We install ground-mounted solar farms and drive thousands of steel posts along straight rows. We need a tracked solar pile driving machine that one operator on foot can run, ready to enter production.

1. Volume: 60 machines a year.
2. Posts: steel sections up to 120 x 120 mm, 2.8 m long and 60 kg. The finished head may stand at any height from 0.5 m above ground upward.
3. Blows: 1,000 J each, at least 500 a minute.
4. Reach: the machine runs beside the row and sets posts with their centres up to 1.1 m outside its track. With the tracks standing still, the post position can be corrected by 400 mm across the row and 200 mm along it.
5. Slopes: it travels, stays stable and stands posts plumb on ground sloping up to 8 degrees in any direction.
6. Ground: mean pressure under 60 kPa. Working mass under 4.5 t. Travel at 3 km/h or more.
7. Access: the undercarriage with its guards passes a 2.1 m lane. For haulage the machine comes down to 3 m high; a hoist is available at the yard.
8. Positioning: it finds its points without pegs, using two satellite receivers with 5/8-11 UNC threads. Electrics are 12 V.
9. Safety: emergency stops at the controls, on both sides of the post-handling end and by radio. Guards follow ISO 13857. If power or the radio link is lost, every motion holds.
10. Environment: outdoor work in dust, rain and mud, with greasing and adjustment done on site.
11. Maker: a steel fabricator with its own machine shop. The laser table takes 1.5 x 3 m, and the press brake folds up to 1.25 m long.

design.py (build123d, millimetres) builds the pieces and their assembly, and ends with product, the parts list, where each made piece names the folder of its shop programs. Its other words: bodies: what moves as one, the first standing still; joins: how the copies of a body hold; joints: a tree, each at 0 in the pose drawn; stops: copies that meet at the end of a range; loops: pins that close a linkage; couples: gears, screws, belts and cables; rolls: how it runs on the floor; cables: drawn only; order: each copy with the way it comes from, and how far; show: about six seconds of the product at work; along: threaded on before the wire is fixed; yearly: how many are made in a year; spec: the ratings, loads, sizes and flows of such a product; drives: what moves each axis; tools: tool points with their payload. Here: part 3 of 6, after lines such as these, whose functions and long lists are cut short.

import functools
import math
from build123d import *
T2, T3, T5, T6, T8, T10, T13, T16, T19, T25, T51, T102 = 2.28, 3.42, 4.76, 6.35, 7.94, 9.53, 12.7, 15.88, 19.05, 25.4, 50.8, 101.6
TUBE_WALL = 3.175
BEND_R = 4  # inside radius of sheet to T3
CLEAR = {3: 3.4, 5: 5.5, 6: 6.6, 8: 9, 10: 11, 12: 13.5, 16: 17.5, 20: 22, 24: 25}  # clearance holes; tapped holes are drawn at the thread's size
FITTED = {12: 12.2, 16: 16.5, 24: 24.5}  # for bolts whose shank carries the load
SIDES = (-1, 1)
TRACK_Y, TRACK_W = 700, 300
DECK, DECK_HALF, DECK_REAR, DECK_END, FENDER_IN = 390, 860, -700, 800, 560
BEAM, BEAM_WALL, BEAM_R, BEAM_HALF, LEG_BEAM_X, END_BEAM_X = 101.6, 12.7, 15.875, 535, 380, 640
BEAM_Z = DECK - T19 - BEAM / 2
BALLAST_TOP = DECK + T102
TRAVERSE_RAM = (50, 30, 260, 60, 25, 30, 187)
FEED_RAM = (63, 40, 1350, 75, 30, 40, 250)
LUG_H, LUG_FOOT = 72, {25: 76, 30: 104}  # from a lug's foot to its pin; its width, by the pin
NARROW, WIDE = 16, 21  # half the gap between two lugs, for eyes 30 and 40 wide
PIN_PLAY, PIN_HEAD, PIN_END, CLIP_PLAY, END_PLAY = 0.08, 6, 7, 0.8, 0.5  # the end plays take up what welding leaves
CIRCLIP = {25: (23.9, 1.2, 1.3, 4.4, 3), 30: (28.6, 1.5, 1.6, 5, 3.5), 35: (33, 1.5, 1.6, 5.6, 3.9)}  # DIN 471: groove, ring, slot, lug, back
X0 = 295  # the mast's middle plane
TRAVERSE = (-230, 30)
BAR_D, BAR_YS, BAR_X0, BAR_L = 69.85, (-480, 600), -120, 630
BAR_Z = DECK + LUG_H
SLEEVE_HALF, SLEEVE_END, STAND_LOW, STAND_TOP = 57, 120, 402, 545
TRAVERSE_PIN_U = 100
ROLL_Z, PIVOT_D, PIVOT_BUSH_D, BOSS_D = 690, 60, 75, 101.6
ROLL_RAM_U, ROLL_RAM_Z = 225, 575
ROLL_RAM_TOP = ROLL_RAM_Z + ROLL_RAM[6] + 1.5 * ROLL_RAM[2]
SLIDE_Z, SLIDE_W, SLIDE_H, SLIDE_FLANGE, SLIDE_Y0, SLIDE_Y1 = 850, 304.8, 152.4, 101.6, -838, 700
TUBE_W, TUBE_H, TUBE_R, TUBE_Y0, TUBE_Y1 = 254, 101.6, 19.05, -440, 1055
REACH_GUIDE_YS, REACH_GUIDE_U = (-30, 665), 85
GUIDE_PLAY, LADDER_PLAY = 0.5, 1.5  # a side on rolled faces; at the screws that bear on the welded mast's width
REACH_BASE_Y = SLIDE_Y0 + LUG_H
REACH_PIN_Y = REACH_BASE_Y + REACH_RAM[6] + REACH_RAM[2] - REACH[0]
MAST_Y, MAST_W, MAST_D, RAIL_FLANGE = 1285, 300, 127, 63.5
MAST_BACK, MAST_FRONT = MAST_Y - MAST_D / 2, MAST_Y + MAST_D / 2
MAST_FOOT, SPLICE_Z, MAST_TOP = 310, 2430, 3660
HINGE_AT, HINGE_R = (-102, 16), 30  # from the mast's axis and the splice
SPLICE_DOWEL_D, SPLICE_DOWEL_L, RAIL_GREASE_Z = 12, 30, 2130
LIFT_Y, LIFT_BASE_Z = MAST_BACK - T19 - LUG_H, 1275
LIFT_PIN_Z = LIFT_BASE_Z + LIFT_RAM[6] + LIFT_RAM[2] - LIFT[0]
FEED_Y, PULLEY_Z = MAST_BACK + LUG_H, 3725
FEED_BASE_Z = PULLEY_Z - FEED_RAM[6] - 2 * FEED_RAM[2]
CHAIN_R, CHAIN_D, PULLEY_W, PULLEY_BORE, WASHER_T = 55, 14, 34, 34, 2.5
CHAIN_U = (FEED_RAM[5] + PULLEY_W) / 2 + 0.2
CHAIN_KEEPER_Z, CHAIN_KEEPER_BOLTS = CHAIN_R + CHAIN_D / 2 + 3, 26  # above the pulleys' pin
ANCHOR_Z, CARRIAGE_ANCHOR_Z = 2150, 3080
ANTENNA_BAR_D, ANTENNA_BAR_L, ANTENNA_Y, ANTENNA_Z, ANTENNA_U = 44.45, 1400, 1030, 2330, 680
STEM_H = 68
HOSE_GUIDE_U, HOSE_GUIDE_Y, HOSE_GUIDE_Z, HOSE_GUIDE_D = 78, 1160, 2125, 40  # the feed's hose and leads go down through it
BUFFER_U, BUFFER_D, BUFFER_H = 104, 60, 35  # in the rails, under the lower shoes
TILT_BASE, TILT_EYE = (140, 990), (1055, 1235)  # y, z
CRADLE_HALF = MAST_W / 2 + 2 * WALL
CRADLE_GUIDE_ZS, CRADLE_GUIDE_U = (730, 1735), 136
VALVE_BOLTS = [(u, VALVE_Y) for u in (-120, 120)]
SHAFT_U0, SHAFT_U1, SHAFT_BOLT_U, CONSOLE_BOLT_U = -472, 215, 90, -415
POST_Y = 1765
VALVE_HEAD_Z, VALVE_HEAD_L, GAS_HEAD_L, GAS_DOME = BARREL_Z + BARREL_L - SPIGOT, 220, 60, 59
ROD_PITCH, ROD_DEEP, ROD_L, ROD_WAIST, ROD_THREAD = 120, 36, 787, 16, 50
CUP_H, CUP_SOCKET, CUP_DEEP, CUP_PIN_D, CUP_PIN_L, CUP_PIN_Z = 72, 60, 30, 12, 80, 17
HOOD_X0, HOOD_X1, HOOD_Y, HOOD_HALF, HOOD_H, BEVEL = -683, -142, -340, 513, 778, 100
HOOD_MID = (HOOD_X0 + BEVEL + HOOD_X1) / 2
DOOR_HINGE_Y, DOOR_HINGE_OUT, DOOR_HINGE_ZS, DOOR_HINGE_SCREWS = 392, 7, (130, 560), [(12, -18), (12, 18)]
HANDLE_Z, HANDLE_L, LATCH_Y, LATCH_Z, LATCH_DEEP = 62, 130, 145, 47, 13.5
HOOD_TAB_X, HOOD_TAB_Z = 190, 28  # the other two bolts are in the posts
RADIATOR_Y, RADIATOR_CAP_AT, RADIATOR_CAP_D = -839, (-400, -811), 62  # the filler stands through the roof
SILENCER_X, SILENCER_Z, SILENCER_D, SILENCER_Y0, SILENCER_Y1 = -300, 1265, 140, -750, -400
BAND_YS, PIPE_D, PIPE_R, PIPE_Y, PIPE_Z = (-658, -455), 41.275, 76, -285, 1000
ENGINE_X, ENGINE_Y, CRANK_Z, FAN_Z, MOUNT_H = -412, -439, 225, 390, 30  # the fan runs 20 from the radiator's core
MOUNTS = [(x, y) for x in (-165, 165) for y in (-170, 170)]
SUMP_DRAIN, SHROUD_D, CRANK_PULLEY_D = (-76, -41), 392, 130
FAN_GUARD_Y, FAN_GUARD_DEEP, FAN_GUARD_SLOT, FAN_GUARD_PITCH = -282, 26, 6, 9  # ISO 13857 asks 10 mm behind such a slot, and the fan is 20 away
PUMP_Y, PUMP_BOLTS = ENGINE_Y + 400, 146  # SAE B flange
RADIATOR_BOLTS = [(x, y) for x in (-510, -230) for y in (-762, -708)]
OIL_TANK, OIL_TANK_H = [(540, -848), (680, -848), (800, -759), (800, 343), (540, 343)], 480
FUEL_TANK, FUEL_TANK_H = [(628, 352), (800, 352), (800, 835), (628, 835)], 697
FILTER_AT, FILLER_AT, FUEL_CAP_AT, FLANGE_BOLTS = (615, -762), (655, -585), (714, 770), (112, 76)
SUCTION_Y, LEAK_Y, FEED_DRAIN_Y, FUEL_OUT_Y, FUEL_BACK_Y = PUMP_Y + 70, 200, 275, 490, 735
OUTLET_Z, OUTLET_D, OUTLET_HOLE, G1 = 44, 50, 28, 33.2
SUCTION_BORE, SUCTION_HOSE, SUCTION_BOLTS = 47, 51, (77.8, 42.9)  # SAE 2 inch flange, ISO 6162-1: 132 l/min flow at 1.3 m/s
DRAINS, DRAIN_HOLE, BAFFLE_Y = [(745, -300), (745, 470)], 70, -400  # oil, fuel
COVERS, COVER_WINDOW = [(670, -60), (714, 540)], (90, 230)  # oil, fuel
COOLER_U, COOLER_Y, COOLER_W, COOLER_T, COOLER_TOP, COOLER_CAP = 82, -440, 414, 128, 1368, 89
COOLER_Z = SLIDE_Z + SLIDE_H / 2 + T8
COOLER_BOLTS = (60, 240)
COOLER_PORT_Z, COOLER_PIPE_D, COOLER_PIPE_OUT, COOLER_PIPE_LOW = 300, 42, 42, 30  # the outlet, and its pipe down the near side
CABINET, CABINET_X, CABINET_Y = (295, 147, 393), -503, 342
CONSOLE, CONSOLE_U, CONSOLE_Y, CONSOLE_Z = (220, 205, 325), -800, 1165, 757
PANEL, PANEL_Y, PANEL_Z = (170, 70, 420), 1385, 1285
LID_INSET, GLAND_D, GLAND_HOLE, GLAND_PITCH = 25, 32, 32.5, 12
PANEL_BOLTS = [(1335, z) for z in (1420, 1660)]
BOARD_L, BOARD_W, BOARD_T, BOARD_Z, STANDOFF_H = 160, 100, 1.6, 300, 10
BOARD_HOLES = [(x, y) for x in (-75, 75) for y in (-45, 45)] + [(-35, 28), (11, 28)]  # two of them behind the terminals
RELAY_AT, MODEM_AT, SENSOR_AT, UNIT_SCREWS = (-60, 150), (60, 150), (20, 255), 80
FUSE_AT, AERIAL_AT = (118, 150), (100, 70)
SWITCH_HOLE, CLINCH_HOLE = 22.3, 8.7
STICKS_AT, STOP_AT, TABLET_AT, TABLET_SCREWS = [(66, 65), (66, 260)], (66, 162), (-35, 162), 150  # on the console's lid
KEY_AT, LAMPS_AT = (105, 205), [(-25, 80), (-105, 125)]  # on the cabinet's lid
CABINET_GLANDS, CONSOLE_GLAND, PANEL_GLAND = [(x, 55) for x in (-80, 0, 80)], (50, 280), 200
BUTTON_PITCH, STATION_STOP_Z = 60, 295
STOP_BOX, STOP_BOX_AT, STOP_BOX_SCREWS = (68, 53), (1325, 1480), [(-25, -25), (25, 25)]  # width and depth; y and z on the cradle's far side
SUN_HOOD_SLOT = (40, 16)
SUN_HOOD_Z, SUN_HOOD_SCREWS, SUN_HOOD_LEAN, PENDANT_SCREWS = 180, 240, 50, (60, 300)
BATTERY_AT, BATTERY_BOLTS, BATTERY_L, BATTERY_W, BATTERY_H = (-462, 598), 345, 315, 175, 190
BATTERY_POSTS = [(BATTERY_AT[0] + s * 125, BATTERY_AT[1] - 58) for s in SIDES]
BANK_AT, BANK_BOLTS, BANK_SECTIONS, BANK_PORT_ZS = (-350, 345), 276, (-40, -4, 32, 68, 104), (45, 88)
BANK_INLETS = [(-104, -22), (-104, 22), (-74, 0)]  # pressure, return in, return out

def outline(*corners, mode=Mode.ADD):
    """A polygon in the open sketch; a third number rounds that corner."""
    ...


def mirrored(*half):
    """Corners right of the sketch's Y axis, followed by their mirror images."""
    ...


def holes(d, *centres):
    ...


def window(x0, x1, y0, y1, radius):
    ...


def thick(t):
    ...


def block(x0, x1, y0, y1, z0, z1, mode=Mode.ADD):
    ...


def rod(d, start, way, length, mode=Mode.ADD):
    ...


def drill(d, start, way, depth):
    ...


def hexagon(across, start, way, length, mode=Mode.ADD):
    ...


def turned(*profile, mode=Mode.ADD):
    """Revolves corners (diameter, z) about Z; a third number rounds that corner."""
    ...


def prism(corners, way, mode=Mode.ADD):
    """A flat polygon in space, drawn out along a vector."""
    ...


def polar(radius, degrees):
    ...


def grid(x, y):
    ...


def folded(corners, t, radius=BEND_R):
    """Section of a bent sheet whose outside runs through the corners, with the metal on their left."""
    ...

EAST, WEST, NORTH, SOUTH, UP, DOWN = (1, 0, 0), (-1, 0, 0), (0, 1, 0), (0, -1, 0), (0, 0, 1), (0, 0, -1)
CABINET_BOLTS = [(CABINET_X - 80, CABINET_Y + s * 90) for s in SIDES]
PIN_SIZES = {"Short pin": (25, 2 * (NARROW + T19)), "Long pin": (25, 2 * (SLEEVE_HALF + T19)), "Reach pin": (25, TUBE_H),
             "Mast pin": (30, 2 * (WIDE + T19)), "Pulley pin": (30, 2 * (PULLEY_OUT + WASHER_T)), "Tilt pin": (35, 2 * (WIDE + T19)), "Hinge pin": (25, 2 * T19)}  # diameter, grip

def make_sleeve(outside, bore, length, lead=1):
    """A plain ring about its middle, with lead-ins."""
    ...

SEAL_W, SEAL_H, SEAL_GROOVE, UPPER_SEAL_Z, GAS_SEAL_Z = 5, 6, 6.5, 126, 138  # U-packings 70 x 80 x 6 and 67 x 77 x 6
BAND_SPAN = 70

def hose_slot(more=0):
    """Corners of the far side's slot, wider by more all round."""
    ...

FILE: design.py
def make_tank_baffle():
    """Between return and suction; the oil passes its lower corners."""
    half = (OIL_TANK[3][0] - OIL_TANK[4][0]) / 2 - T3
    with BuildPart() as plate:
        with BuildSketch():
            outline(*mirrored((half - 70, 0), (half, 90), (half, OIL_TANK_H - 140)))
        thick(T3)
    return plate.part


def make_suction_pad():
    with BuildPart() as plate:
        with BuildSketch():
            RectangleRounded(110, 74, 10)
            holes(SUCTION_BORE + 3, (0, 0))
            holes(12, *grid(*SUCTION_BOLTS))
        thick(T19)
    return plate.part


OUTLET_L, G1_L = 22, 18


def make_tank_boss():
    with BuildPart() as boss:  # G 1
        turned((G1, 0), (OUTLET_D, 0), (OUTLET_D, OUTLET_L - 1), (OUTLET_D - 2, OUTLET_L), (G1, OUTLET_L))
    return boss.part


def make_battery_tray():
    with BuildPart() as plate:
        with BuildSketch():
            RectangleRounded(BATTERY_BOLTS + 28, BATTERY_W + 20, 10)
            window(-BATTERY_L / 2 - 0.2, BATTERY_L / 2 + 0.2, -BATTERY_W / 2 - 0.2, BATTERY_W / 2 + 0.2, 8)
            holes(CLEAR[8], *[(s * BATTERY_BOLTS / 2, 0) for s in SIDES])
        thick(T6)
    return plate.part


def make_battery_bar():
    with BuildPart() as plate:
        with BuildSketch():
            RectangleRounded(BATTERY_BOLTS + 28, 32, 6)
            holes(CLEAR[8], *[(s * BATTERY_BOLTS / 2, 0) for s in SIDES])
        thick(T6)
    return plate.part


# ---------------------------------------------------------------- enclosures: the back lies on XZ, the lid faces +Y

def shell_of(size):
    w, d, length = size
    extrude(folded([(-w / 2, d), (-w / 2, 0), (w / 2, 0), (w / 2, d)], T3), length, UP)


def back_holes(d, *places):
    for x, z in places:
        drill(d, (x, 0, z), NORTH, T3)


def unit_screws(x, z):
    return [(x, z + s * UNIT_SCREWS / 2) for s in SIDES]


def lid_screws(size):
    return [(s * (size[0] / 2 - LID_INSET), z) for s in SIDES for z in (T13 / 2, size[2] - T13 / 2)]


def lid_outline(size):
    # Each lid is bedded on a bead of sealant, which is not drawn
    outline(*mirrored((size[0] / 2, 0, 2), (size[0] / 2, size[2], 2)))
    holes(CLEAR[5], *lid_screws(size))


def make_box_end(size, bolts=(), aerial=None):
    w, d, _ = size
    with BuildPart() as plate:
        with BuildSketch():
            outline(*mirrored((w / 2 - T3, T3, BEND_R), (w / 2 - T3, d)))
            if bolts:
                holes(CLEAR[10], *bolts)
            if aerial:
                holes(16, aerial)
        thick(T13)
        for side in SIDES:
            drill(5, (side * (w / 2 - LID_INSET), d, 0), SOUTH, 12)
    return plate.part


BOARD_POSTS = [(x, BOARD_Z - y) for x, y in BOARD_HOLES]


def make_cabinet_shell():
    with BuildPart() as shell:
        shell_of(CABINET)
        back_holes(3, *BOARD_POSTS, *unit_screws(*RELAY_AT), *unit_screws(*MODEM_AT), *unit_screws(*FUSE_AT))
        back_holes(GLAND_HOLE, *CABINET_GLANDS)
    return shell.part


def make_cabinet_top():
    return make_box_end(CABINET, aerial=AERIAL_AT)


def make_cabinet_floor():
    return make_box_end(CABINET, [(y - CABINET_Y, CABINET_X - x) for x, y in CABINET_BOLTS])


def make_cabinet_lid():
    with BuildPart() as lid:
        with BuildSketch():
            lid_outline(CABINET)
            holes(SWITCH_HOLE, KEY_AT, *LAMPS_AT)
        thick(T3)
    return lid.part


def make_console_back():
    # The console is too deep for the brake, so two halves meet under it
    w, d, length = CONSOLE
    with BuildPart() as shell:
        extrude(folded([(0, 0), (w / 2, 0), (w / 2, d)], T3), length, UP)
        back_holes(GLAND_HOLE, CONSOLE_GLAND)
    return shell.part


def make_console_front():
    w, d, length = CONSOLE
    with BuildPart() as shell:
        extrude(folded([(-w / 2, d), (-w / 2, 0), (0, 0)], T3), length, UP)
        for side in SIDES:
            drill(CLINCH_HOLE, (-w / 2, SUN_HOOD_Z, (length + side * SUN_HOOD_SCREWS) / 2), EAST, T3)
    return shell.part


def make_console_end():
    return make_box_end(CONSOLE)


def make_console_lid():
    with BuildPart() as lid:
        with BuildSketch():
            lid_outline(CONSOLE)
            holes(SWITCH_HOLE, *STICKS_AT, STOP_AT, TABLET_AT)
            holes(CLEAR[5], *[(TABLET_AT[0], TABLET_AT[1] + s * TABLET_SCREWS / 2) for s in SIDES])
        thick(T3)
    return lid.part


def make_console_guard():
    with BuildPart() as plate:
        with BuildSketch():
            outline((-122, -45, 40), (-60, -68, 80), (50, -68, 80), (135, 20, 80), (130, 150, 80), (20, 285, 45), (-60, 262, 45), (-122, 185, 40))
        thick(T6)
    return plate.part


CONSOLE_HUB_D, CONSOLE_HUB_L = 82, 2 * (CONSOLE_BOLT_U - CONSOLE_U - CONSOLE[2])


def make_console_hub():
    with BuildPart() as hub:
        add(make_sleeve(CONSOLE_HUB_D, PIVOT_D, CONSOLE_HUB_L))
        drill(FITTED[12], (CONSOLE_HUB_D / 2, 0, 0), WEST, CONSOLE_HUB_D)
    return hub.part


def make_sun_hood():
    root = Vector(0, 48)
    knee = root + Vector(*polar(130, 90 + SUN_HOOD_LEAN))
    with BuildPart() as hood:
        extrude(folded([Vector(0, -22), root, knee, knee + Vector(*polar(270, SUN_HOOD_LEAN))], T3), CONSOLE[2] / 2, UP, both=True)
        for side in SIDES:
            drill(CLEAR[6], (0, 0, side * SUN_HOOD_SCREWS / 2), WEST, T3)
        with BuildSketch(Plane(knee + Vector(*polar(238, SUN_HOOD_LEAN)), (*polar(1, SUN_HOOD_LEAN), 0), (*polar(1, 90 + SUN_HOOD_LEAN), 0))):
            SlotOverall(*SUN_HOOD_SLOT)
        extrude(amount=2 * T3, both=True, mode=Mode.SUBTRACT)
    return hood.part


def make_panel_shell():
    with BuildPart() as shell:
        shell_of(PANEL)
        back_holes(CLEAR[8], *[(y - PANEL_Y, z - PANEL_Z) for y, z in PANEL_BOLTS])
        back_holes(3, *unit_screws(*SENSOR_AT))
        drill(GLAND_HOLE, (-PANEL[0] / 2, 38, PANEL_GLAND), EAST, T3)
        drill(14, (PANEL[0] / 2, 38, sum(PENDANT_SCREWS) / 2), WEST, T3)  # the buttons' lead
        for z in PENDANT_SCREWS:
            drill(CLEAR[5], (PANEL[0] / 2, 38, z), WEST, T3)
    return shell.part


def make_panel_end():
    return make_box_end(PANEL)


def make_panel_lid():
    with BuildPart() as lid:
        with BuildSketch():
            lid_outline(PANEL)
        thick(T3)
    return lid.part


def make_panel_pad():
    span = PANEL_BOLTS[1][1] - PANEL_BOLTS[0][1]
    with BuildPart() as plate:
        with BuildSketch():
            RectangleRounded(50, span + 50, 8)
            holes(CLEAR[8], *[(0, s * span / 2) for s in SIDES])
        thick(T25)
    return plate.part


def make_control_board():
    with BuildPart() as board:
        with BuildSketch():
            Rectangle(BOARD_L, BOARD_W)
            holes(3.2, *BOARD_HOLES)
        extrude(amount=BOARD_T)
    return board.part


# ---------------------------------------------------------------- bought units

def ram_sizes(ram):
    """Along the barrel from its pin: shoulder, floor of the bore, end of the bore, front."""
    bore, _, stroke, _, pin, _, dead = ram
    neck, piston = pin + 14, round(0.8 * bore)
    floor = neck + round(0.45 * bore)
    return neck, floor, floor + piston + stroke, stroke + dead - neck - (37 if ram is FEED_RAM else 12)


FEED_PORT, FEED_SEAT = 59, 35  # from the base pin; from the axis
FEED_INLET_AT, FEED_COIL_AT = (125, -44, 50), (109, 24, 54)


def ram_eye(ram, x, way):
    pin, width = ram[4:6]
    rod(2 * pin, (x, -width / 2, 0), NORTH, width)
    block(*sorted((x, x + way * (pin + 14))), -width / 2, width / 2, -0.8 * pin, 0.8 * pin)
    drill(pin + 0.1, (x, -width / 2, 0), NORTH, width)


def make_barrel(ram):
    """The rod points to +X; banjo ports G 3/8 with load-holding valves face +Z."""
    bore, stem, _, tube = ram[:4]
    neck, floor, end, front = ram_sizes(ram)
    with BuildPart() as barrel:
        rod(tube, (neck, 0, 0), EAST, front - neck)
        chamfer(barrel.edges().filter_by(GeomType.CIRCLE), 2)
        for x in (floor + 8, end - 8):
            block(x - 12, x + 12, -12, 12, 0, tube / 2 + 12)
        drill(bore, (floor, 0, 0), EAST, end - floor)
        drill(stem + 0.1, (end, 0, 0), EAST, front - end)
        if ram is FEED_RAM:  # the seat valve's port, with a spot face
            drill(24, (FEED_PORT, -tube / 2, 0), NORTH, tube / 2 - FEED_SEAT)
            drill(16, (FEED_PORT, -FEED_SEAT, 0), NORTH, 14)
        ram_eye(ram, 0, 1)
    return barrel.part


def make_feed_valve():
    """In the feed barrel's frame, on a hollow bolt in its base and clear of the carriage. The coil's plug also serves the stroke sensor."""
    with BuildPart() as valve:
        rod(16, (FEED_PORT, -FEED_SEAT, 0), NORTH, 12)
        rod(23, (FEED_PORT, -FEED_SEAT, 0), SOUTH, 21)
        block(FEED_PORT - 6, FEED_PORT + 14, -56, -41, 0, 40)
        block(FEED_PORT - 3, FEED_INLET_AT[0], -61, -26, 30, 68)
        rod(28, FEED_COIL_AT, SOUTH, 50)
    return valve.part


def make_ram_rod(ram):
    """As it lies in the closed cylinder."""
    bore, stem, stroke = ram[:3]
    neck, floor, end, _ = ram_sizes(ram)
    with BuildPart() as plunger:
        rod(bore - 0.1, (floor, 0, 0), EAST, end - floor - stroke)
        rod(stem, (floor, 0, 0), EAST, stroke + ram[6] - neck - floor + 1)
        ram_eye(ram, stroke + ram[6], -1)
        if ram is FEED_RAM:  # a seat for the chain keeper
            eye = stroke + ram[6]
            block(eye + 20, eye + CHAIN_KEEPER_Z, -ram[5] / 2, ram[5] / 2, -22, 22)
            for side in SIDES:
                drill(8, (eye + CHAIN_KEEPER_Z, 0, side * CHAIN_KEEPER_BOLTS / 2), WEST, 18)
    return plunger.part


def make_engine():
    # From the deck under its middle, with the flywheel at +Y
    outlet = (SILENCER_X - ENGINE_X, PIPE_Y - ENGINE_Y)
    with BuildPart() as engine:
        block(-110, 110, -260, 260, 150, 470)  # crankcase
        block(-100, 100, -230, 210, 40, 150)  # sump
        block(-95, 95, -250, 250, 470, 560)  # head
        block(-68, 68, -240, 240, 560, 620)  # rocker cover
        fillet(engine.edges().filter_by(Axis.Y).group_by(Axis.Z)[-1], 20)
        block(-125, 125, -282, -260, 160, 450)  # gear case
        rod(356, (0, 260, CRANK_Z), NORTH, 90)  # SAE 5 flywheel housing
        rod(220, (0, 350, CRANK_Z), NORTH, PUMP_Y - ENGINE_Y - 350)  # coupling bell
        rod(CRANK_PULLEY_D, (0, -282, CRANK_Z), SOUTH, 20)
        block(95, 145, -200, 200, 485, 535)  # exhaust manifold
        rod(PIPE_D + 14, (*outlet, 535), UP, PIPE_Z - DECK - 535 + 30)
        for k in range(4):  # its bellows
            rod(PIPE_D + 25, (*outlet, 563 + 11 * k), UP, 6)
        block(-145, -95, -200, 200, 490, 545)  # inlet manifold
        block(-185, -110, -110, 90, 300, 430)  # injection pump
        rod(85, (-110, -10, 215), WEST, 100)  # oil filter
        rod(125, (168, -270, 400), NORTH, 150)  # alternator
        rod(90, (150, 40, 290), NORTH, 220)  # starter
        rod(45, (-90, -215, 330), (-1, 0, 1), 110)  # oil filler and dipstick, behind the door
        rod(10, (-105, -125, 210), (-1, 0, 3), 230)
        hexagon(22, (*SUMP_DRAIN, 40), DOWN, 12)  # drain plug, over a hole in the deck
        rod(40, (0, -282, FAN_Z), SOUTH, 22)  # fan's spindle
        for x, y in MOUNTS:
            block(*sorted((x * 0.55, x * 1.18)), y - 30, y + 30, MOUNT_H, MOUNT_H + 12)
            block(*sorted((x * 0.55, x * 0.75)), y - 30, y + 30, MOUNT_H, 200)
            drill(CLEAR[10], (x, y, MOUNT_H), UP, 12)
        drill(PIPE_D + 0.2, (*outlet, PIPE_Z - DECK), UP, 30)
        drill(101.6, (0, PUMP_Y - ENGINE_Y, CRANK_Z), SOUTH, 10)
        for side in SIDES:
            drill(12, (side * PUMP_BOLTS / 2, PUMP_Y - ENGINE_Y, CRANK_Z), SOUTH, 25)
    return engine.part


def make_engine_fan():
    with BuildPart() as fan:
        with BuildSketch():
            Circle(55)
            with PolarLocations(110, 7):
                Trapezoid(90, 130, 78, rotation=90)
        extrude(amount=20)
    return fan.part

def make_fan_guard():
    """About the fan's axis, from the gear case; it closes round fan and belt up to the radiator's shroud."""
    rim, bulge, crank, sheet = SHROUD_D / 2, CRANK_PULLEY_D / 2 + 12, (0, CRANK_Z - FAN_Z), 1.5
    with BuildPart() as guard:
        for inset, mode in ((0, Mode.ADD), (sheet, Mode.SUBTRACT)):
            with BuildSketch(Plane.XY.offset(inset)):
                Circle(rim - inset)
                with Locations(crank):
                    Circle(bulge - inset)
            extrude(amount=FAN_GUARD_DEEP - 2 * inset, mode=mode)
        drill(SHROUD_D - 8, (0, 0, FAN_GUARD_DEEP), DOWN, sheet)
        with BuildSketch():
            for radius in range(round(rim) - 8, 60, -FAN_GUARD_PITCH):
                Circle(radius)
                Circle(radius - FAN_GUARD_SLOT, mode=Mode.SUBTRACT)
            for angle in (0, 45, 90, 135):  # spokes
                Rectangle(2 * rim, 8, rotation=angle, mode=Mode.SUBTRACT)
            holes(2 * bulge, crank)
            Circle(23)
            with Locations(crank):
                Circle(CRANK_PULLEY_D / 2 + 3)
        extrude(amount=sheet, mode=Mode.SUBTRACT)
    return guard.part


def make_air_cleaner():
    with BuildPart() as cleaner:
        rod(135, (-170, 385, 600), EAST, 300)
        fillet(cleaner.edges().filter_by(GeomType.CIRCLE), 10)
        rod(48, (-120, 200, 520), NORTH, 185)
        rod(48, (-120, 375, 496), UP, 90)
    return cleaner.part


def make_engine_mount():
    with BuildPart() as mount:
        turned((0, -18), (10, -18), (10, 0), (50, 0), (50, MOUNT_H), (10, MOUNT_H), (10, MOUNT_H - 9), (0, MOUNT_H - 9))
    return mount.part


def make_foot_buffer():
    # The carriage meets the two 9 before its stop
    with BuildPart() as buffer:
        turned((0, -18), (10, -18), (10, 0), (BUFFER_D, 0), (BUFFER_D, BUFFER_H, 5), (0, BUFFER_H))
    return buffer.part


def make_pump():
    """From its flange, along +Y."""
    with BuildPart() as pump:
        block(-50, 50, 14, 205, -70, 62)
        fillet(pump.edges().filter_by(Axis.Y), 12)
        block(-PUMP_BOLTS / 2 - 14, PUMP_BOLTS / 2 + 14, 0, 14, -55, 55)
        rod(101.5, (0, 0, 0), SOUTH, 9)
        inlet = (0, SUCTION_Y - PUMP_Y, T6 + OUTLET_Z - CRANK_Z)  # a flanged elbow, level with the tank's outlet
        block(-50, 50, inlet[1] - 38, inlet[1] + 38, -84, -70)
        rod(60, (*inlet[:2], -84), DOWN, -54 - inlet[2])
        rod(SUCTION_HOSE, inlet, EAST, 80)
        for y in (70, 160):
            hexagon(27, (0, y, 62), UP, 20)
        for side in SIDES:
            drill(CLEAR[12], (side * PUMP_BOLTS / 2, 0, 0), NORTH, 14)
    return pump.part


def make_radiator():
    # X and Y as in the machine
    y = RADIATOR_Y
    with BuildPart() as radiator:
        block(-572, -168, y, y + 56, 45, 690)
        fillet(radiator.edges().filter_by(Axis.Y), 12)
        rod(44, (*RADIATOR_CAP_AT, 690), UP, HOOD_H + 8 - 690)
        rod(SHROUD_D, (ENGINE_X, y + 50, FAN_Z), NORTH, 38)
        drill(SHROUD_D - 8, (ENGINE_X, y + 56, FAN_Z), NORTH, 32)
        for side, (x, foot) in zip(SIDES, RADIATOR_BOLTS[1::2]):  # braced feet
            brace = x - side * 20
            block(x - 24, x + 24, y + 14, foot + 18, 0, 6)
            block(x - 24, x + 24, y + 14, y + 45, 0, 50)
            prism([(brace, y + 45, 6), (brace, foot + 18, 6), (brace, y + 45, 150)], (-side * 4, 0, 0))
        for x, foot in RADIATOR_BOLTS:
            drill(CLEAR[10], (x, foot, 0), UP, 6)
    return radiator.part


def make_radiator_cap():
    """From the top of the filler's neck."""
    with BuildPart() as cap:
        turned((0, 0), (RADIATOR_CAP_D, 0), (RADIATOR_CAP_D, 10, 3), (30, 14), (0, 14))
    return cap.part


def make_silencer():
    """Its inlet is at the origin, its body along -Y."""
    length = SILENCER_Y1 - SILENCER_Y0
    with BuildPart() as silencer:
        rod(SILENCER_D, (0, -12, 0), SOUTH, length - 12)
        fillet(silencer.edges().filter_by(GeomType.CIRCLE), 22)
        rod(PIPE_D + 8, (0, 20, 0), SOUTH, 40)
        rod(46, (0, 70 - length, 40), (0, -0.62, 0.78), 175)  # tail pipe, cut upright against the rain
        block(-40, 40, -length - 100, -length - 28, SILENCER_D / 2, 300, Mode.SUBTRACT)
        drill(40, (0, 45 - length, 71.5), (0, -0.62, 0.78), 150)
        drill(PIPE_D + 0.2, (0, 20, 0), SOUTH, 55)
    return silencer.part


BAND_FOOT = SILENCER_Z - DECK - HOOD_H - T2


def make_silencer_band():
    with BuildPart() as band:
        rod(SILENCER_D + 8, (0, -12, 0), NORTH, 24)
        block(-BAND_SPAN / 2, BAND_SPAN / 2, -12, 12, -BAND_FOOT, -SILENCER_D / 3)
        drill(SILENCER_D, (0, -12, 0), NORTH, 24)
        rod(10, (0, 0, -BAND_FOOT), DOWN, 16)
    return band.part


def make_handle():
    with BuildPart() as handle:
        block(-HANDLE_L / 2 - 10, HANDLE_L / 2 + 10, -9, 9, 0, 36)
        fillet(handle.edges().filter_by(Axis.Y).group_by(Axis.Z)[-1], 14)
        block(10 - HANDLE_L / 2, HANDLE_L / 2 - 10, -9, 9, 0, 24, Mode.SUBTRACT)
        for side in SIDES:
            drill(6, (side * HANDLE_L / 2, 0, 0), UP, 14)
    return handle.part


def make_door_catch():
    """The lever with its spindle, which ends in a square."""
    with BuildPart() as catch:
        rod(20, (0, 0, 4.2), UP, 17.8)
        block(-6, 6, -85, 0, 14, 22)
        rod(12, (0, 0, 4.2), DOWN, LATCH_DEEP + 1.2)
        block(-4, 4, -4, 4, -LATCH_DEEP, 0)
        drill(6, (0, 0, -LATCH_DEEP), UP, 14)
    return catch.part


def make_catch_body():
    with BuildPart() as body:
        turned((12.2, 3.3 - LATCH_DEEP), (22, 3.3 - LATCH_DEEP), (22, 0), (28, 0), (26, 4), (12.2, 4))
    return body.part


def make_catch_cam():
    """Its cranked end bears behind the door frame's sill."""
    with BuildPart() as cam:
        rod(20, (0, 0, -LATCH_DEEP), UP, 3)
        block(-9, 9, -39, 0, -LATCH_DEEP, 3 - LATCH_DEEP)
        block(-9, 9, -39, -22, -LATCH_DEEP, -T2 - T6)
        block(-4.05, 4.05, -4.05, 4.05, -LATCH_DEEP, 0, Mode.SUBTRACT)
    return cam.part


def make_door_hinge():
    """The part on the frame; Y is the axis, and the door's face lies at Z = 0."""
    with BuildPart() as hinge:
        block(6.5, 20, -30, 30, -T2, 2)
        block(0, 6.9, -30, 0, 0.5, DOOR_HINGE_OUT)
        rod(12, (0, -30, DOOR_HINGE_OUT), NORTH, 30)
        rod(6, (0, 0, DOOR_HINGE_OUT), NORTH, 30.2)
        rod(9, (0, 30.2, DOOR_HINGE_OUT), NORTH, 2)
        for x, y in DOOR_HINGE_SCREWS:
            drill(CLEAR[6], (x, y, 2), DOWN, 2 + T2)
    return hinge.part


def make_hinge_leaf():
    with BuildPart() as leaf:
        block(-23, -3, 0, 30, 0, 4)
        rod(12, (0, 0, DOOR_HINGE_OUT), NORTH, 30)
        drill(6.1, (0, 0, DOOR_HINGE_OUT), NORTH, 30)
    return leaf.part


def flange(span, d):
    with BuildSketch() as foot:
        SlotCenterToCenter(span, 26)
        Circle(d / 2)
        holes(CLEAR[8], *[(s * span / 2, 0) for s in SIDES])
    extrude(foot.sketch, 8)


def make_return_filter():
    with BuildPart() as unit:
        flange(FLANGE_BOLTS[0], 92)
        turned((0, -200), (78, -200), (78, 0), (84, 0), (84, 52), (94, 52), (94, 62), (30, 64), (30, 74), (0, 74))
        hexagon(36, (-18, 25, 30), NORTH, 37)
    return unit.part


def make_filler(height, dip):
    with BuildPart() as unit:
        flange(FLANGE_BOLTS[1], 56)
        turned((0, -60), (42, -60), (42, 0), (46, 0), (46, height - 36), (54, height - 36), (54, height - 6), (44, height), (0, height))
        rod(5, (0, 0, -60), DOWN, dip)  # the level gauge's stem
    return unit.part


def make_fitting(thread, length, across, bore):
    """A hose's end: thread and captive seal below the origin, hexagon and ferrule above."""
    with BuildPart() as fitting:
        rod(thread, (0, 0, 0), DOWN, length)
        hexagon(across, (0, 0, 0), UP, 14)
        rod(across - 3, (0, 0, 14), UP, 26)
        drill(bore, (0, 0, 40), DOWN, 40 + length)
    return fitting.part


def make_suction_valve():
    """From its flange; the lever lies along the hose when it is open."""
    with BuildPart() as valve:
        with BuildSketch():
            RectangleRounded(102, 70, 10)
            holes(CLEAR[12], *grid(*SUCTION_BOLTS))
        extrude(amount=14)
        rod(64, (0, 0, 14), UP, 40)
        rod(SUCTION_HOSE, (0, 0, 54), UP, 35)
        rod(14, (0, 0, 40), EAST, 48)
        block(44, 50, -8, 8, 30, 89)
        drill(SUCTION_BORE, (0, 0, 0), UP, 89)
    return valve.part


def make_oil_cooler():
    """From the middle of its side bolts' line, on the cooler's base."""
    top = COOLER_TOP - COOLER_CAP - COOLER_Z - 6
    with BuildPart() as cooler:
        block(-35, 40, -COOLER_W / 2, COOLER_W / 2, 4, top)
        rod(top - 20, (-35, 0, top / 2 + 2), WEST, 42)  # fan's cowl
        drill(top - 36, (-77, 0, top / 2 + 2), EAST, 36)
        rod(100, (-35, 0, top / 2 + 2), WEST, 62)
        rod(top - 32, (-77, 0, top / 2 + 2), EAST, 2)  # guard, slotted like the engine fan's
        with BuildSketch(Plane((-77, 0, top / 2 + 2), z_dir=EAST)):
            for radius in range(round(top / 2) - 22, 60, -FAN_GUARD_PITCH):
                Circle(radius)
                Circle(radius - FAN_GUARD_SLOT, mode=Mode.SUBTRACT)
            for angle in (0, 45, 90, 135):  # spokes
                Rectangle(top, 8, rotation=angle, mode=Mode.SUBTRACT)
        extrude(amount=2, mode=Mode.SUBTRACT)
        hexagon(30, (-35, 175, 30), WEST, 22)
        drill(G1, (0, -COOLER_W / 2, COOLER_PORT_Z), NORTH, G1_L + 4)
        for side in SIDES:
            for z in COOLER_BOLTS:
                drill(8, (0, side * COOLER_W / 2, z), (0, -side, 0), 15)
    return cooler.part


def make_cooler_pipe():
    """From the cooler's outlet: a banjo on a hollow bolt with a test point, the pipe, and an elbow for the hose."""
    d, y, low = COOLER_PIPE_D, -COOLER_PIPE_OUT, COOLER_PIPE_LOW - COOLER_PORT_Z
    with BuildPart() as pipe:
        rod(G1, (0, 0, 0), NORTH, G1_L)
        rod(d + 2, (0, 0, 0), SOUTH, d / 2 - y + 4)
        hexagon(41, (0, y - d / 2 - 4, 0), SOUTH, 12)
        rod(14, (0, y - d / 2 - 16, 0), SOUTH, 45)
        rod(d, (0, y, 0), DOWN, d / 2 - low)
        rod(d - 6, (0, y, low), WEST, 50)
    return pipe.part


def make_beacon_pole():
    with BuildPart() as pole:
        turned((8, -14), (22, -14), (22, 0), (50, 0), (50, 8), (38, 14), (38, 112), (100, 124), (106, 140), (0, 140), (0, 20), (8, 20))
    return pole.part


def make_beacon_lens():
    with BuildPart() as lens:
        turned((0, 140), (106, 140), (92, 250), (0, 250))
        fillet(lens.edges().group_by(Axis.Z)[-1], 32)
    return lens.part


def make_valve_bank():
    """Proportional sections with CAN heads in a row along X, after the inlet cover."""
    with BuildPart() as bank:
        block(-BANK_BOLTS / 2 - 12, BANK_BOLTS / 2 + 12, -45, 45, 0, 14)
        block(-122, 122, -42, 42, 14, 115)
        for x in BANK_SECTIONS:
            block(x - 17, x + 17, -45, 45, 14, 118)
            block(x - 15, x + 15, -30, 30, 118, 170)
            for z in BANK_PORT_ZS:
                hexagon(19, (x, -45, z), SOUTH, 14)
        for x, y in BANK_INLETS:
            hexagon(27, (x, y, 115), UP, 12)
        for side in SIDES:
            drill(CLEAR[10], (side * BANK_BOLTS / 2, 0, 0), UP, 14)
    return bank.part


MAST_VALVE_L = 410


def make_mast_valve():
    """Tilt, lift, feed and hammer; the hammer's hoses leave at +X."""
    half = MAST_VALVE_L / 2
    with BuildPart() as valve:
        block(-half + 30, half - 30, -42, 42, 0, 100)
        for x in (-120, -40, 40, 120):
            block(x - 30, x + 30, -34, 34, 100, 170)
            rod(18, (x, -34, 135), SOUTH, 14)
        rod(44, (-half + 40, -42, 50), EAST, MAST_VALVE_L - 80)  # accumulator pipe
        hexagon(24, (42 - half, -20, 100), UP, 45)  # relief valve
        rod(24, (42 - half, 18, 100), UP, 55)  # unloading valve
        for z in (18, 52, 86):
            for side in SIDES:
                hexagon(27, (side * (half - 30), 0, z), (side, 0, 0), 30)
        for u, _ in VALVE_BOLTS:
            drill(12, (u, 0, 0), UP, 24)
    return valve.part


def make_battery():
    with BuildPart() as battery:
        with BuildSketch():
            RectangleRounded(BATTERY_L, BATTERY_W, 8)
        extrude(amount=BATTERY_H)
        for x, y in BATTERY_POSTS:
            rod(18, (x - BATTERY_AT[0], y - BATTERY_AT[1], BATTERY_H), UP, 18)
    return battery.part


def make_main_fuse():
    """Clamped on the battery's plus post."""
    with BuildPart() as holder:
        rod(30, (0, 0, 2), UP, 15)
        block(-62, 0, -11, 11, 2, 8)
        block(-62, -40, -11, 11, 8, 30)
        drill(18, (0, 0, 0), UP, 18)
    return holder.part


def make_module(w, h):
    """An electronic unit with two screw lugs along Y and a plug at -X."""
    with BuildPart() as unit:
        with BuildSketch():
            RectangleRounded(w, UNIT_SCREWS + 16, 4)
            holes(CLEAR[3], *[(0, s * UNIT_SCREWS / 2) for s in SIDES])
        extrude(amount=6)
        block(-w / 2, w / 2, 10 - UNIT_SCREWS / 2, UNIT_SCREWS / 2 - 10, 6, h)
        rod(14, (-w / 2, 0, 20), WEST, 10)
    return unit.part


MUSHROOM = (18, 11), (18, 20), (40, 20), (40, 30), (28, 38), (0, 39)


def make_panel_switch(*head):
    """For a 22.3 hole; the head's corners rise from the collar."""
    with BuildPart() as switch:
        turned((0, -47), (20, -47), (20, -13), (22, -13), (22, 0), (29.5, 0), (29.5, 8), *head)
    return switch.part


def make_tablet():
    with BuildPart() as tablet:
        with BuildSketch():
            RectangleRounded(135, 215, 12)
        extrude(amount=32)
        with BuildSketch(Plane.XY.offset(32)):
            Rectangle(105, 175)
        extrude(amount=-1.5, mode=Mode.SUBTRACT)
        for side in SIDES:
            drill(5, (0, side * TABLET_SCREWS / 2, 0), UP, 10)
    return tablet.part


def make_pendant():
    """Beside the mast's panel, in the panel's frame."""
    x = PANEL[0] / 2
    with BuildPart() as pendant:
        block(x, x + 85, 4, 72, 5, 345)
        fillet(pendant.edges().filter_by(Axis.Y), 8)
        for k in range(4):
            rod(30, (x + 42, 72, 45 + BUTTON_PITCH * k), NORTH, 10)
        for z in PENDANT_SCREWS:
            drill(5, (x, 38, z), EAST, 12)
    return pendant.part


def make_stop_head():
    with BuildPart() as head:
        turned((0, 0), (29.5, 0), (29.5, 8), *MUSHROOM)
    return head.part


def make_stop_box():
    """From its back, with two cable glands at -X."""
    # Its screws lie under its lid, and are drawn in open wells
    w, deep = STOP_BOX
    with BuildPart() as box:
        with BuildSketch():
            RectangleRounded(w, w, 6)
        extrude(amount=deep)
        for side in SIDES:
            rod(18, (-w / 2, side * 12, deep / 2), WEST, 14)
        for x, y in STOP_BOX_SCREWS:
            drill(CLEAR[5], (x, y, 0), UP, 6)
            drill(10, (x, y, 6), UP, deep)
    return box.part


def make_receiver_base():
    """From the top of its stem; the radio's whip hangs beside it."""
    with BuildPart() as base:
        turned((0, 16), (15.9, 16), (15.9, 0), (50, 0), (128, 10), (150, 48), (170, 54), (170, 62), (0, 62))
        rod(11, (-48, 0, 20), DOWN, 60)
        rod(6, (-48, 0, -40), DOWN, 240)
    return base.part


def make_receiver_dome():
    with BuildPart() as dome:
        turned((0, 62), (168, 62), (160, 74), (120, 83), (0, 87))
    return dome.part


def make_stem():
    with BuildPart() as stem:  # 5/8-11 UNC above, M12 below
        turned((0, -62), (12, -62), (12, 0), (40, 0), (40, 32), (24, 38), (24, STEM_H), (15.9, STEM_H), (15.9, STEM_H + 14), (0, STEM_H + 14))
    return stem.part


ANCHOR_RISE = 58


def make_chain_anchor():
    """From the middle of its plate; the chain's last link is pinned at the top."""
    with BuildPart() as anchor:
        rod(12, (0, 0, -32), UP, 60)
        block(-11, 11, -8, 8, 28, ANCHOR_RISE)
    return anchor.part


def make_u_seal(stem):
    """Its lips point to +Z."""
    with BuildPart() as seal:
        out = stem + 2 * SEAL_W
        turned((stem + 0.6, 0), (out - 0.6, 0), (out, SEAL_H - 1.2), (out - 1.4, SEAL_H), (out - 3.4, SEAL_H), (stem + SEAL_W, SEAL_H / 2), (stem + 3.4, SEAL_H), (stem + 1, SEAL_H), (stem - 1.8, SEAL_H - 1.2))
    return seal.part


def make_o_ring(bore, cord):
    with BuildPart() as ring:
        Torus((bore + cord) / 2, cord / 2)
    return ring.part


def make_spring_pin():
    with BuildPart() as pin:
        d, end = CUP_PIN_D, -CUP_PIN_L
        turned((d - 5, end), (d - 2.5, end), (d, end + 2.2), (d, -2.2), (d - 2.5, 0), (d - 5, 0))
        block(-0.72, 0.72, -d, 0, end, 0, Mode.SUBTRACT)
    return pin.part


def make_tube_plug():
    bore = ANTENNA_BAR_D - 2 * TUBE_WALL
    with BuildPart() as plug:
        turned((0, -11), (bore - 2, -11), (bore + 0.1, -9), (bore + 0.1, 0), (ANTENNA_BAR_D, 0), (ANTENNA_BAR_D - 3, 3), (0, 4))
    return plug.part


def make_grommet(hole, wall):
    bore, rim = hole - 8, hole + 6
    with BuildPart() as grommet:
        turned((bore, -3), (rim, -3), (rim, 0), (hole, 0), (hole, wall), (rim, wall), (rim, wall + 3), (bore, wall + 3))
    return grommet.part


GLAND_WAYS = grid(GLAND_PITCH, GLAND_PITCH)
GLAND_INSERTS = {"Signal gland": (8, 8, 5, 5), "Supply gland": (6, 6, 7, 4), "Console gland": (8, 5, 5), "Panel gland": (6, 6, 6, 5)}  # each hole fits its cable


def make_gland(name):
    """From the box's outer face; the thread points to +Z."""
    with BuildPart() as gland:
        turned((0, -28), (28, -28), (35, -22), (35, -6), (GLAND_D, -6), (GLAND_D, 12), (0, 12))
        hexagon(38, (0, 0, 0), DOWN, 6)
        for (x, y), d in zip(GLAND_WAYS, GLAND_INSERTS[name]):
            drill(d + 0.1, (x, y, 12), DOWN, 40)
    return gland.part


def make_aerial():
    with BuildPart() as aerial:
        turned((0, -12), (16, -12), (16, 0), (46, 0), (44, 12), (26, 20), (20, 85), (0, 88))
    return aerial.part


def make_breather():
    with BuildPart() as breather:
        turned((0, -10), (12, -10), (12, 0), (16, 0), (16, 6), (10, 24), (0, 24))
        hexagon(17, (0, 0, 0), UP, 6)
        drill(7, (0, 0, -10), UP, 28)
    return breather.part


def make_tie_rod():
    """From its lower end."""
    with BuildPart() as stud:
        half = [(18, 0), (20, 1), (20, ROD_THREAD), (ROD_WAIST, ROD_THREAD + 12)]
        turned((0, 0), *half, *[(d, ROD_L - z) for d, z in half[::-1]], (0, ROD_L))
    return stud.part


def make_edge_trim():
    with BuildPart() as trim:
        with BuildSketch():
            outline(*hose_slot(6))
            outline(*hose_slot(-2), mode=Mode.SUBTRACT)
        thick(T2 + 4)
        with BuildSketch():  # the sheet's slot
            outline(*hose_slot(10))
            outline(*hose_slot(), mode=Mode.SUBTRACT)
        extrude(amount=T2 / 2, both=True, mode=Mode.SUBTRACT)
    return trim.part


def make_circlip(d):
    groove, t, _, lug, back = CIRCLIP[d]
    with BuildPart() as ring:
        with BuildSketch():
            with Locations((0, 0.2 * back)):
                Circle(groove / 2 + 0.8 * back)
            with Locations((0, -groove / 2 - lug / 2 + 1)):
                Rectangle(12.2, lug + 1)
            holes(groove, (0, 0))
            Rectangle(4.2, d, align=(Align.CENTER, Align.MAX), mode=Mode.SUBTRACT)
        extrude(amount=t)
    return ring.part


def make_nipple():
    with BuildPart() as nipple:
        turned((0, -5.5), (8, -5.5), (8, 0), (4.5, 0), (4.5, 6), (6.5, 7.5), (4.5, 10.5), (0, 10.5))
        hexagon(9, (0, 0, 0), UP, 3)
    return nipple.part


def make_plug(d, length, key):
    with BuildPart() as plug:
        rod(d, (0, 0, 0), DOWN, length)
        hexagon(key, (0, 0, 0), DOWN, 7, Mode.SUBTRACT)
    return plug.part


def make_collar_plug(d, length, collar, key):
    with BuildPart() as plug:
        turned((0, -length), (d, -length), (d, 0), (collar, 0), (collar, 4), (0, 4))
        hexagon(key, (0, 0, 4), DOWN, 8, Mode.SUBTRACT)
    return plug.part


def make_standoff():
    with BuildPart() as post:
        hexagon(5.5, (0, 0, 0), UP, STANDOFF_H)
        rod(3, (0, 0, 0), DOWN, 6)
        drill(3, (0, 0, STANDOFF_H), DOWN, 7)
    return post.part


def make_ring(outside, bore, height):
    with BuildPart() as ring:
        turned((bore, 0), (outside, 0), (outside, height), (bore, height))
    return ring.part


def make_stud(d, length):
    with BuildPart() as stud:
        rod(d, (0, 0, 0), DOWN, length)
    return stud.part


def make_dowel(d, length):
    with BuildPart() as dowel:
        rod(d, (0, 0, 0), UP, length)
        chamfer(dowel.edges().filter_by(GeomType.CIRCLE), d / 10)
    return dowel.part


def make_pull_dowel():
    with BuildPart() as dowel:
        add(make_dowel(SPLICE_DOWEL_D, SPLICE_DOWEL_L))
        drill(6, (0, 0, 0), UP, 12)
    return dowel.part


def make_clinch_nut():
    with BuildPart() as nut:
        turned((6, -0.9), (CLINCH_HOLE, -0.9), (CLINCH_HOLE, 0), (11, 0), (11, 4), (6, 4))
    return nut.part


HEXAGON = {6: (10, 4, 5.2), 8: (13, 5.3, 6.8), 10: (16, 6.4, 8.4), 12: (18, 7.5, 10.8), 16: (24, 10, 14.8), 20: (30, 12.5, 18), 22: (27, 0, 6), 24: (36, 15, 21.5), 30: (46, 0, 12), 32: (41, 0, 6)}  # flats, head, nut


@functools.cache
def make_bolt(d, length):
    with BuildPart() as bolt:
        hexagon(HEXAGON[d][0], (0, 0, 0), UP, HEXAGON[d][1])
        rod(d, (0, 0, 0), DOWN, length)
    return bolt.part


@functools.cache
def make_cap_screw(d, length):
    head, key = {3: (5.5, 2.5), 5: (8.5, 4), 6: (10, 5), 12: (18, 10)}[d]
    with BuildPart() as screw:
        turned((0, -length), (d, -length), (d, 0), (head, 0), (head, d), (0, d))
        hexagon(key, (0, 0, d), DOWN, 0.55 * d, Mode.SUBTRACT)
    return screw.part


@functools.cache
def make_nut(d, height=None):
    across, height = HEXAGON[d][0], height or HEXAGON[d][2]
    with BuildPart() as nut:
        hexagon(across, (0, 0, 0), UP, height)
        drill(d, (0, 0, 0), UP, height)
    return nut.part


@functools.cache
def make_locknut(d):
    across, _, height = HEXAGON[d]
    with BuildPart() as nut:
        add(make_nut(d))
        turned((d, height), (0.94 * across, height), (0.8 * across, 4 / 3 * height), (d, 4 / 3 * height))
    return nut.part


# ---------------------------------------------------------------- places

def flat(x, y, z, turn=0):
    return Location((x, y, z), (0, 0, turn))


def side_on(x, y, z, turn=0):
    """A plate whose sketch lies along Y and Z."""
    return Location(Plane((x, y, z), NORTH, EAST)) * Rot(0, 0, turn)


def face_on(x, y, z):
    """A plate whose sketch lies along X and Z."""
    return Location(Plane((x, y, z), EAST, SOUTH))


def aimed(point, way, across=None):
    return Location(Plane(origin=point, x_dir=across, z_dir=way))


def outboard(side, x, v, z):
    """On a track, v outward of its middle, looking outward."""
    return aimed((x, side * (TRACK_Y + v), z), (0, side, 0), EAST)


def on_back(frame, x, z, y=T3):
    """In an enclosure, y above its back, looking at the lid."""
    return frame * aimed((x, y, z), NORTH, EAST)


def on_lid(frame, size, x, z, inside=False):
    return frame * aimed((x, size[1] + T3 * (not inside), z), SOUTH if inside else NORTH, EAST)


def lid_place(frame, size):
    return frame * face_on(0, size[1] + T3 / 2, 0)


def end_places(frame, size):
    return [frame * Pos(0, 0, z) for z in (T13 / 2, size[2] - T13 / 2)]


def barrel_place(base, eye, ports):
    return aimed(base, ports, Vector(eye) - Vector(base))


def rod_place(ram, base, eye, ports, twist=0):
    return barrel_place(base, eye, ports) * Pos((Vector(eye) - Vector(base)).length - ram[2] - ram[6], 0, 0) * Rot(twist, 0, 0)


def bevel_place(point, along, facing, outward):
    return aimed(Vector(point) + Vector(outward).normalized() * (T2 / 2), facing, along)


def at(piece, places):
    return [place * piece for place in places]


NARROW_LUG, WIDE_LUG, STAND_Y = NARROW + T19 / 2, WIDE + T19 / 2, SLEEVE_HALF + T19 / 2
BAR_SUPPORTS = [(x, y) for y in BAR_YS for x in (BAR_X0 + T25 / 2, BAR_X0 + BAR_L - T25 / 2)]
TOW_X = END_BEAM_X + BEAM / 2 + LUG_H
TRAVERSE_EYE = (X0 + TRAVERSE_PIN_U, BAR_YS[1] + SLEEVE_HALF + T19 + LUG_H, BAR_Z)
TRAVERSE_BASE = (TRAVERSE_EYE[0] + TRAVERSE[0] - TRAVERSE_RAM[2] - TRAVERSE_RAM[6], *TRAVERSE_EYE[1:])
TILT_WAY = (Vector(0, *TILT_EYE) - Vector(0, *TILT_BASE)).normalized()
# Each cylinder: base pin, rod pin, the way its ports face
TRAVERSE_AT = (TRAVERSE_BASE, TRAVERSE_EYE, UP)
ROLL_AT = [((X0 + s * ROLL_RAM_U, BAR_YS[1], ROLL_RAM_Z), (X0 + s * ROLL_RAM_U, BAR_YS[1], ROLL_RAM_TOP), (s, 0, 0)) for s in SIDES]
REACH_AT = ((X0, REACH_BASE_Y, SLIDE_Z), (X0, REACH_PIN_Y, SLIDE_Z), WEST)
TILT_AT = ((X0, *TILT_BASE), (X0, *TILT_EYE), (0, -TILT_WAY.Z, TILT_WAY.Y))
LIFT_AT = ((X0, LIFT_Y, LIFT_BASE_Z), (X0, LIFT_Y, LIFT_PIN_Z), SOUTH)
FEED_AT = ((X0, FEED_Y, FEED_BASE_Z), (X0, FEED_Y, PULLEY_Z), SOUTH)

# Pins: piece, middle, way from head to circlip, body
PINS = {
    "tow": ("Short pin", (-TOW_X, 0, BEAM_Z), DOWN, "chassis"),
    "traverse base": ("Short pin", TRAVERSE_BASE, SOUTH, "chassis"),
    "traverse eye": ("Short pin", TRAVERSE_EYE, DOWN, "traverse"),
    "left roll eye": ("Short pin", ROLL_AT[0][1], SOUTH, "slide frame"),
    "right roll eye": ("Short pin", ROLL_AT[1][1], SOUTH, "slide frame"),
    "reach base": ("Short pin", REACH_AT[0], DOWN, "slide frame"),
    "left roll base": ("Long pin", ROLL_AT[0][0], SOUTH, "traverse"),
    "right roll base": ("Long pin", ROLL_AT[1][0], SOUTH, "traverse"),
    "reach eye": ("Reach pin", REACH_AT[1], DOWN, "reach tube"),
    "lift base": ("Mast pin", LIFT_AT[0], EAST, "cradle"),
    "lift eye": ("Mast pin", LIFT_AT[1], EAST, "mast"),
    "feed base": ("Mast pin", FEED_AT[0], EAST, "mast"),
    "crosshead": ("Pulley pin", FEED_AT[1], EAST, "crosshead"),
    "tilt base": ("Tilt pin", TILT_AT[0], EAST, "reach tube"),
    "tilt eye": ("Tilt pin", TILT_AT[1], EAST, "cradle"),
    "left hinge": ("Hinge pin", (X0 - MAST_W / 2, MAST_Y + HINGE_AT[0], SPLICE_Z + HINGE_AT[1]), EAST, "mast"),
    "right hinge": ("Hinge pin", (X0 + MAST_W / 2, MAST_Y + HINGE_AT[0], SPLICE_Z + HINGE_AT[1]), WEST, "mast"),
}
CLIPS = {25: "Small circlip", 30: "Middle circlip", 35: "Large circlip"}


def pin_places(*kinds):
    return [aimed(middle, way) * Pos(0, 0, -PIN_SIZES[kind][1] / 2) for kind, middle, way, _ in PINS.values() if kind in kinds]


def clip_places(d):
    return [aimed(middle, way) * Pos(0, 0, PIN_SIZES[kind][1] / 2 + CLIP_PLAY + 0.05) for kind, middle, way, _ in PINS.values() if PIN_SIZES[kind][0] == d]


# Guides: a point of the face that slides on them, and the way out of it
REACH_GUIDES = {
    "set": [((X0 + s * REACH_GUIDE_U, y, SLIDE_Z + TUBE_H / 2), UP) for y in REACH_GUIDE_YS for s in SIDES] + [((X0 + TUBE_W / 2, y, SLIDE_Z), EAST) for y in REACH_GUIDE_YS],
    "fixed": [((X0 + s * REACH_GUIDE_U, y, SLIDE_Z - TUBE_H / 2), DOWN) for y in REACH_GUIDE_YS for s in SIDES] + [((X0 - TUBE_W / 2, y, SLIDE_Z), WEST) for y in REACH_GUIDE_YS]}
MAST_GUIDES = {
    "set": [((X0 + s * CRADLE_GUIDE_U, MAST_FRONT, z), NORTH) for z in CRADLE_GUIDE_ZS for s in SIDES] + [((X0 + MAST_W / 2, MAST_Y, z), EAST) for z in CRADLE_GUIDE_ZS],
    "fixed": [((X0 + s * CRADLE_GUIDE_U, MAST_BACK, z), SOUTH) for z in CRADLE_GUIDE_ZS for s in SIDES] + [((X0 - MAST_W / 2, MAST_Y, z), WEST) for z in CRADLE_GUIDE_ZS]}


def guide_places(kind, out=None):
    """Out from the face that slides; the guides themselves stand off it by their play."""
    plays = [GUIDE_PLAY] * len(REACH_GUIDES[kind]) + [LADDER_PLAY if way == EAST else GUIDE_PLAY for _, way in MAST_GUIDES[kind]]
    return [aimed(point, way) * Pos(0, 0, out or play) for (point, way), play in zip(REACH_GUIDES[kind] + MAST_GUIDES[kind], plays)]


IN_CABINET = flat(CABINET_X, CABINET_Y, BALLAST_TOP, 90)
IN_CONSOLE = side_on(X0 + CONSOLE_U, CONSOLE_Y, CONSOLE_Z)
IN_PANEL = flat(X0 - CRADLE_HALF - T25, PANEL_Y, PANEL_Z, 90)
ON_DOOR = aimed((HOOD_X0 - T6 - T2, HOOD_Y, DECK), WEST, SOUTH)
ON_CATCH = ON_DOOR * Pos(-LATCH_Y, LATCH_Z, 0)
DOOR_HINGES = [ON_DOOR * Pos(DOOR_HINGE_Y, z, 0) for z in DOOR_HINGE_ZS]
ON_ENGINE = Pos(ENGINE_X, ENGINE_Y, DECK)
ON_POST = Pos(X0, POST_Y, 0)
ON_STOP_BOX = side_on(X0 + CRADLE_HALF, *STOP_BOX_AT)
HOSE_GUIDE = (X0 + HOSE_GUIDE_U, HOSE_GUIDE_Y, HOSE_GUIDE_Z)
HOOD_FIXINGS = [place for s in SIDES for place in (aimed((HOOD_X0 + BEVEL / 2, HOOD_Y + s * (HOOD_HALF - BEVEL / 2), DECK + HOOD_TAB_Z), (-1, s, 0), (-s, -1, 0)),
                                                   aimed((HOOD_MID + HOOD_TAB_X, HOOD_Y + s * HOOD_HALF, DECK + HOOD_TAB_Z), (0, s, 0), (-s, 0, 0)))]
ROLL_PINS = [aimed((X0, y, ROLL_Z), (0, s, 0), UP) for s, y in zip(SIDES, BAR_YS)]
ANCHORS = [Pos(X0 + s * CHAIN_U, FEED_Y + way * CHAIN_R, z) for way, z in ((-1, ANCHOR_Z), (1, CARRIAGE_ANCHOR_Z)) for s in SIDES]
RECEIVERS = [Pos(X0 + s * ANTENNA_U, ANTENNA_Y, ANTENNA_Z + ANTENNA_BAR_D / 2 + STEM_H) for s in SIDES]
OIL_TOP, FUEL_TOP = (DECK + T6 + h + T8 for h in (OIL_TANK_H, FUEL_TANK_H))
OUTLET_HEIGHT = DECK + T6 + OUTLET_Z
OUTLETS = [aimed((tank[0][0], y, OUTLET_HEIGHT), WEST) for tank, y in ((OIL_TANK, LEAK_Y), (OIL_TANK, FEED_DRAIN_Y), (FUEL_TANK, FUEL_OUT_Y), (FUEL_TANK, FUEL_BACK_Y))]
ON_SUCTION = aimed((OIL_TANK[0][0], SUCTION_Y, OUTLET_HEIGHT), WEST, SOUTH)
DRAIN_PLACES = [aimed((*point, DECK), DOWN) for point in DRAINS]
COVER_PLACES = [Pos(*point, z) for point, z in zip(COVERS, (OIL_TOP, FUEL_TOP))]
GLANDS = [on_back(IN_CABINET, *p, 0) for p in CABINET_GLANDS] + [on_back(IN_CONSOLE, *CONSOLE_GLAND, 0), IN_PANEL * aimed((-PANEL[0] / 2, 38, PANEL_GLAND), EAST, NORTH)]

TANK_FLANGES = [(FILTER_AT, OIL_TOP, FLANGE_BOLTS[0]), (FILLER_AT, OIL_TOP, FLANGE_BOLTS[1]), (FUEL_CAP_AT, FUEL_TOP, FLANGE_BOLTS[1])]
GAS_HEAD_Z = VALVE_HEAD_Z + VALVE_HEAD_L
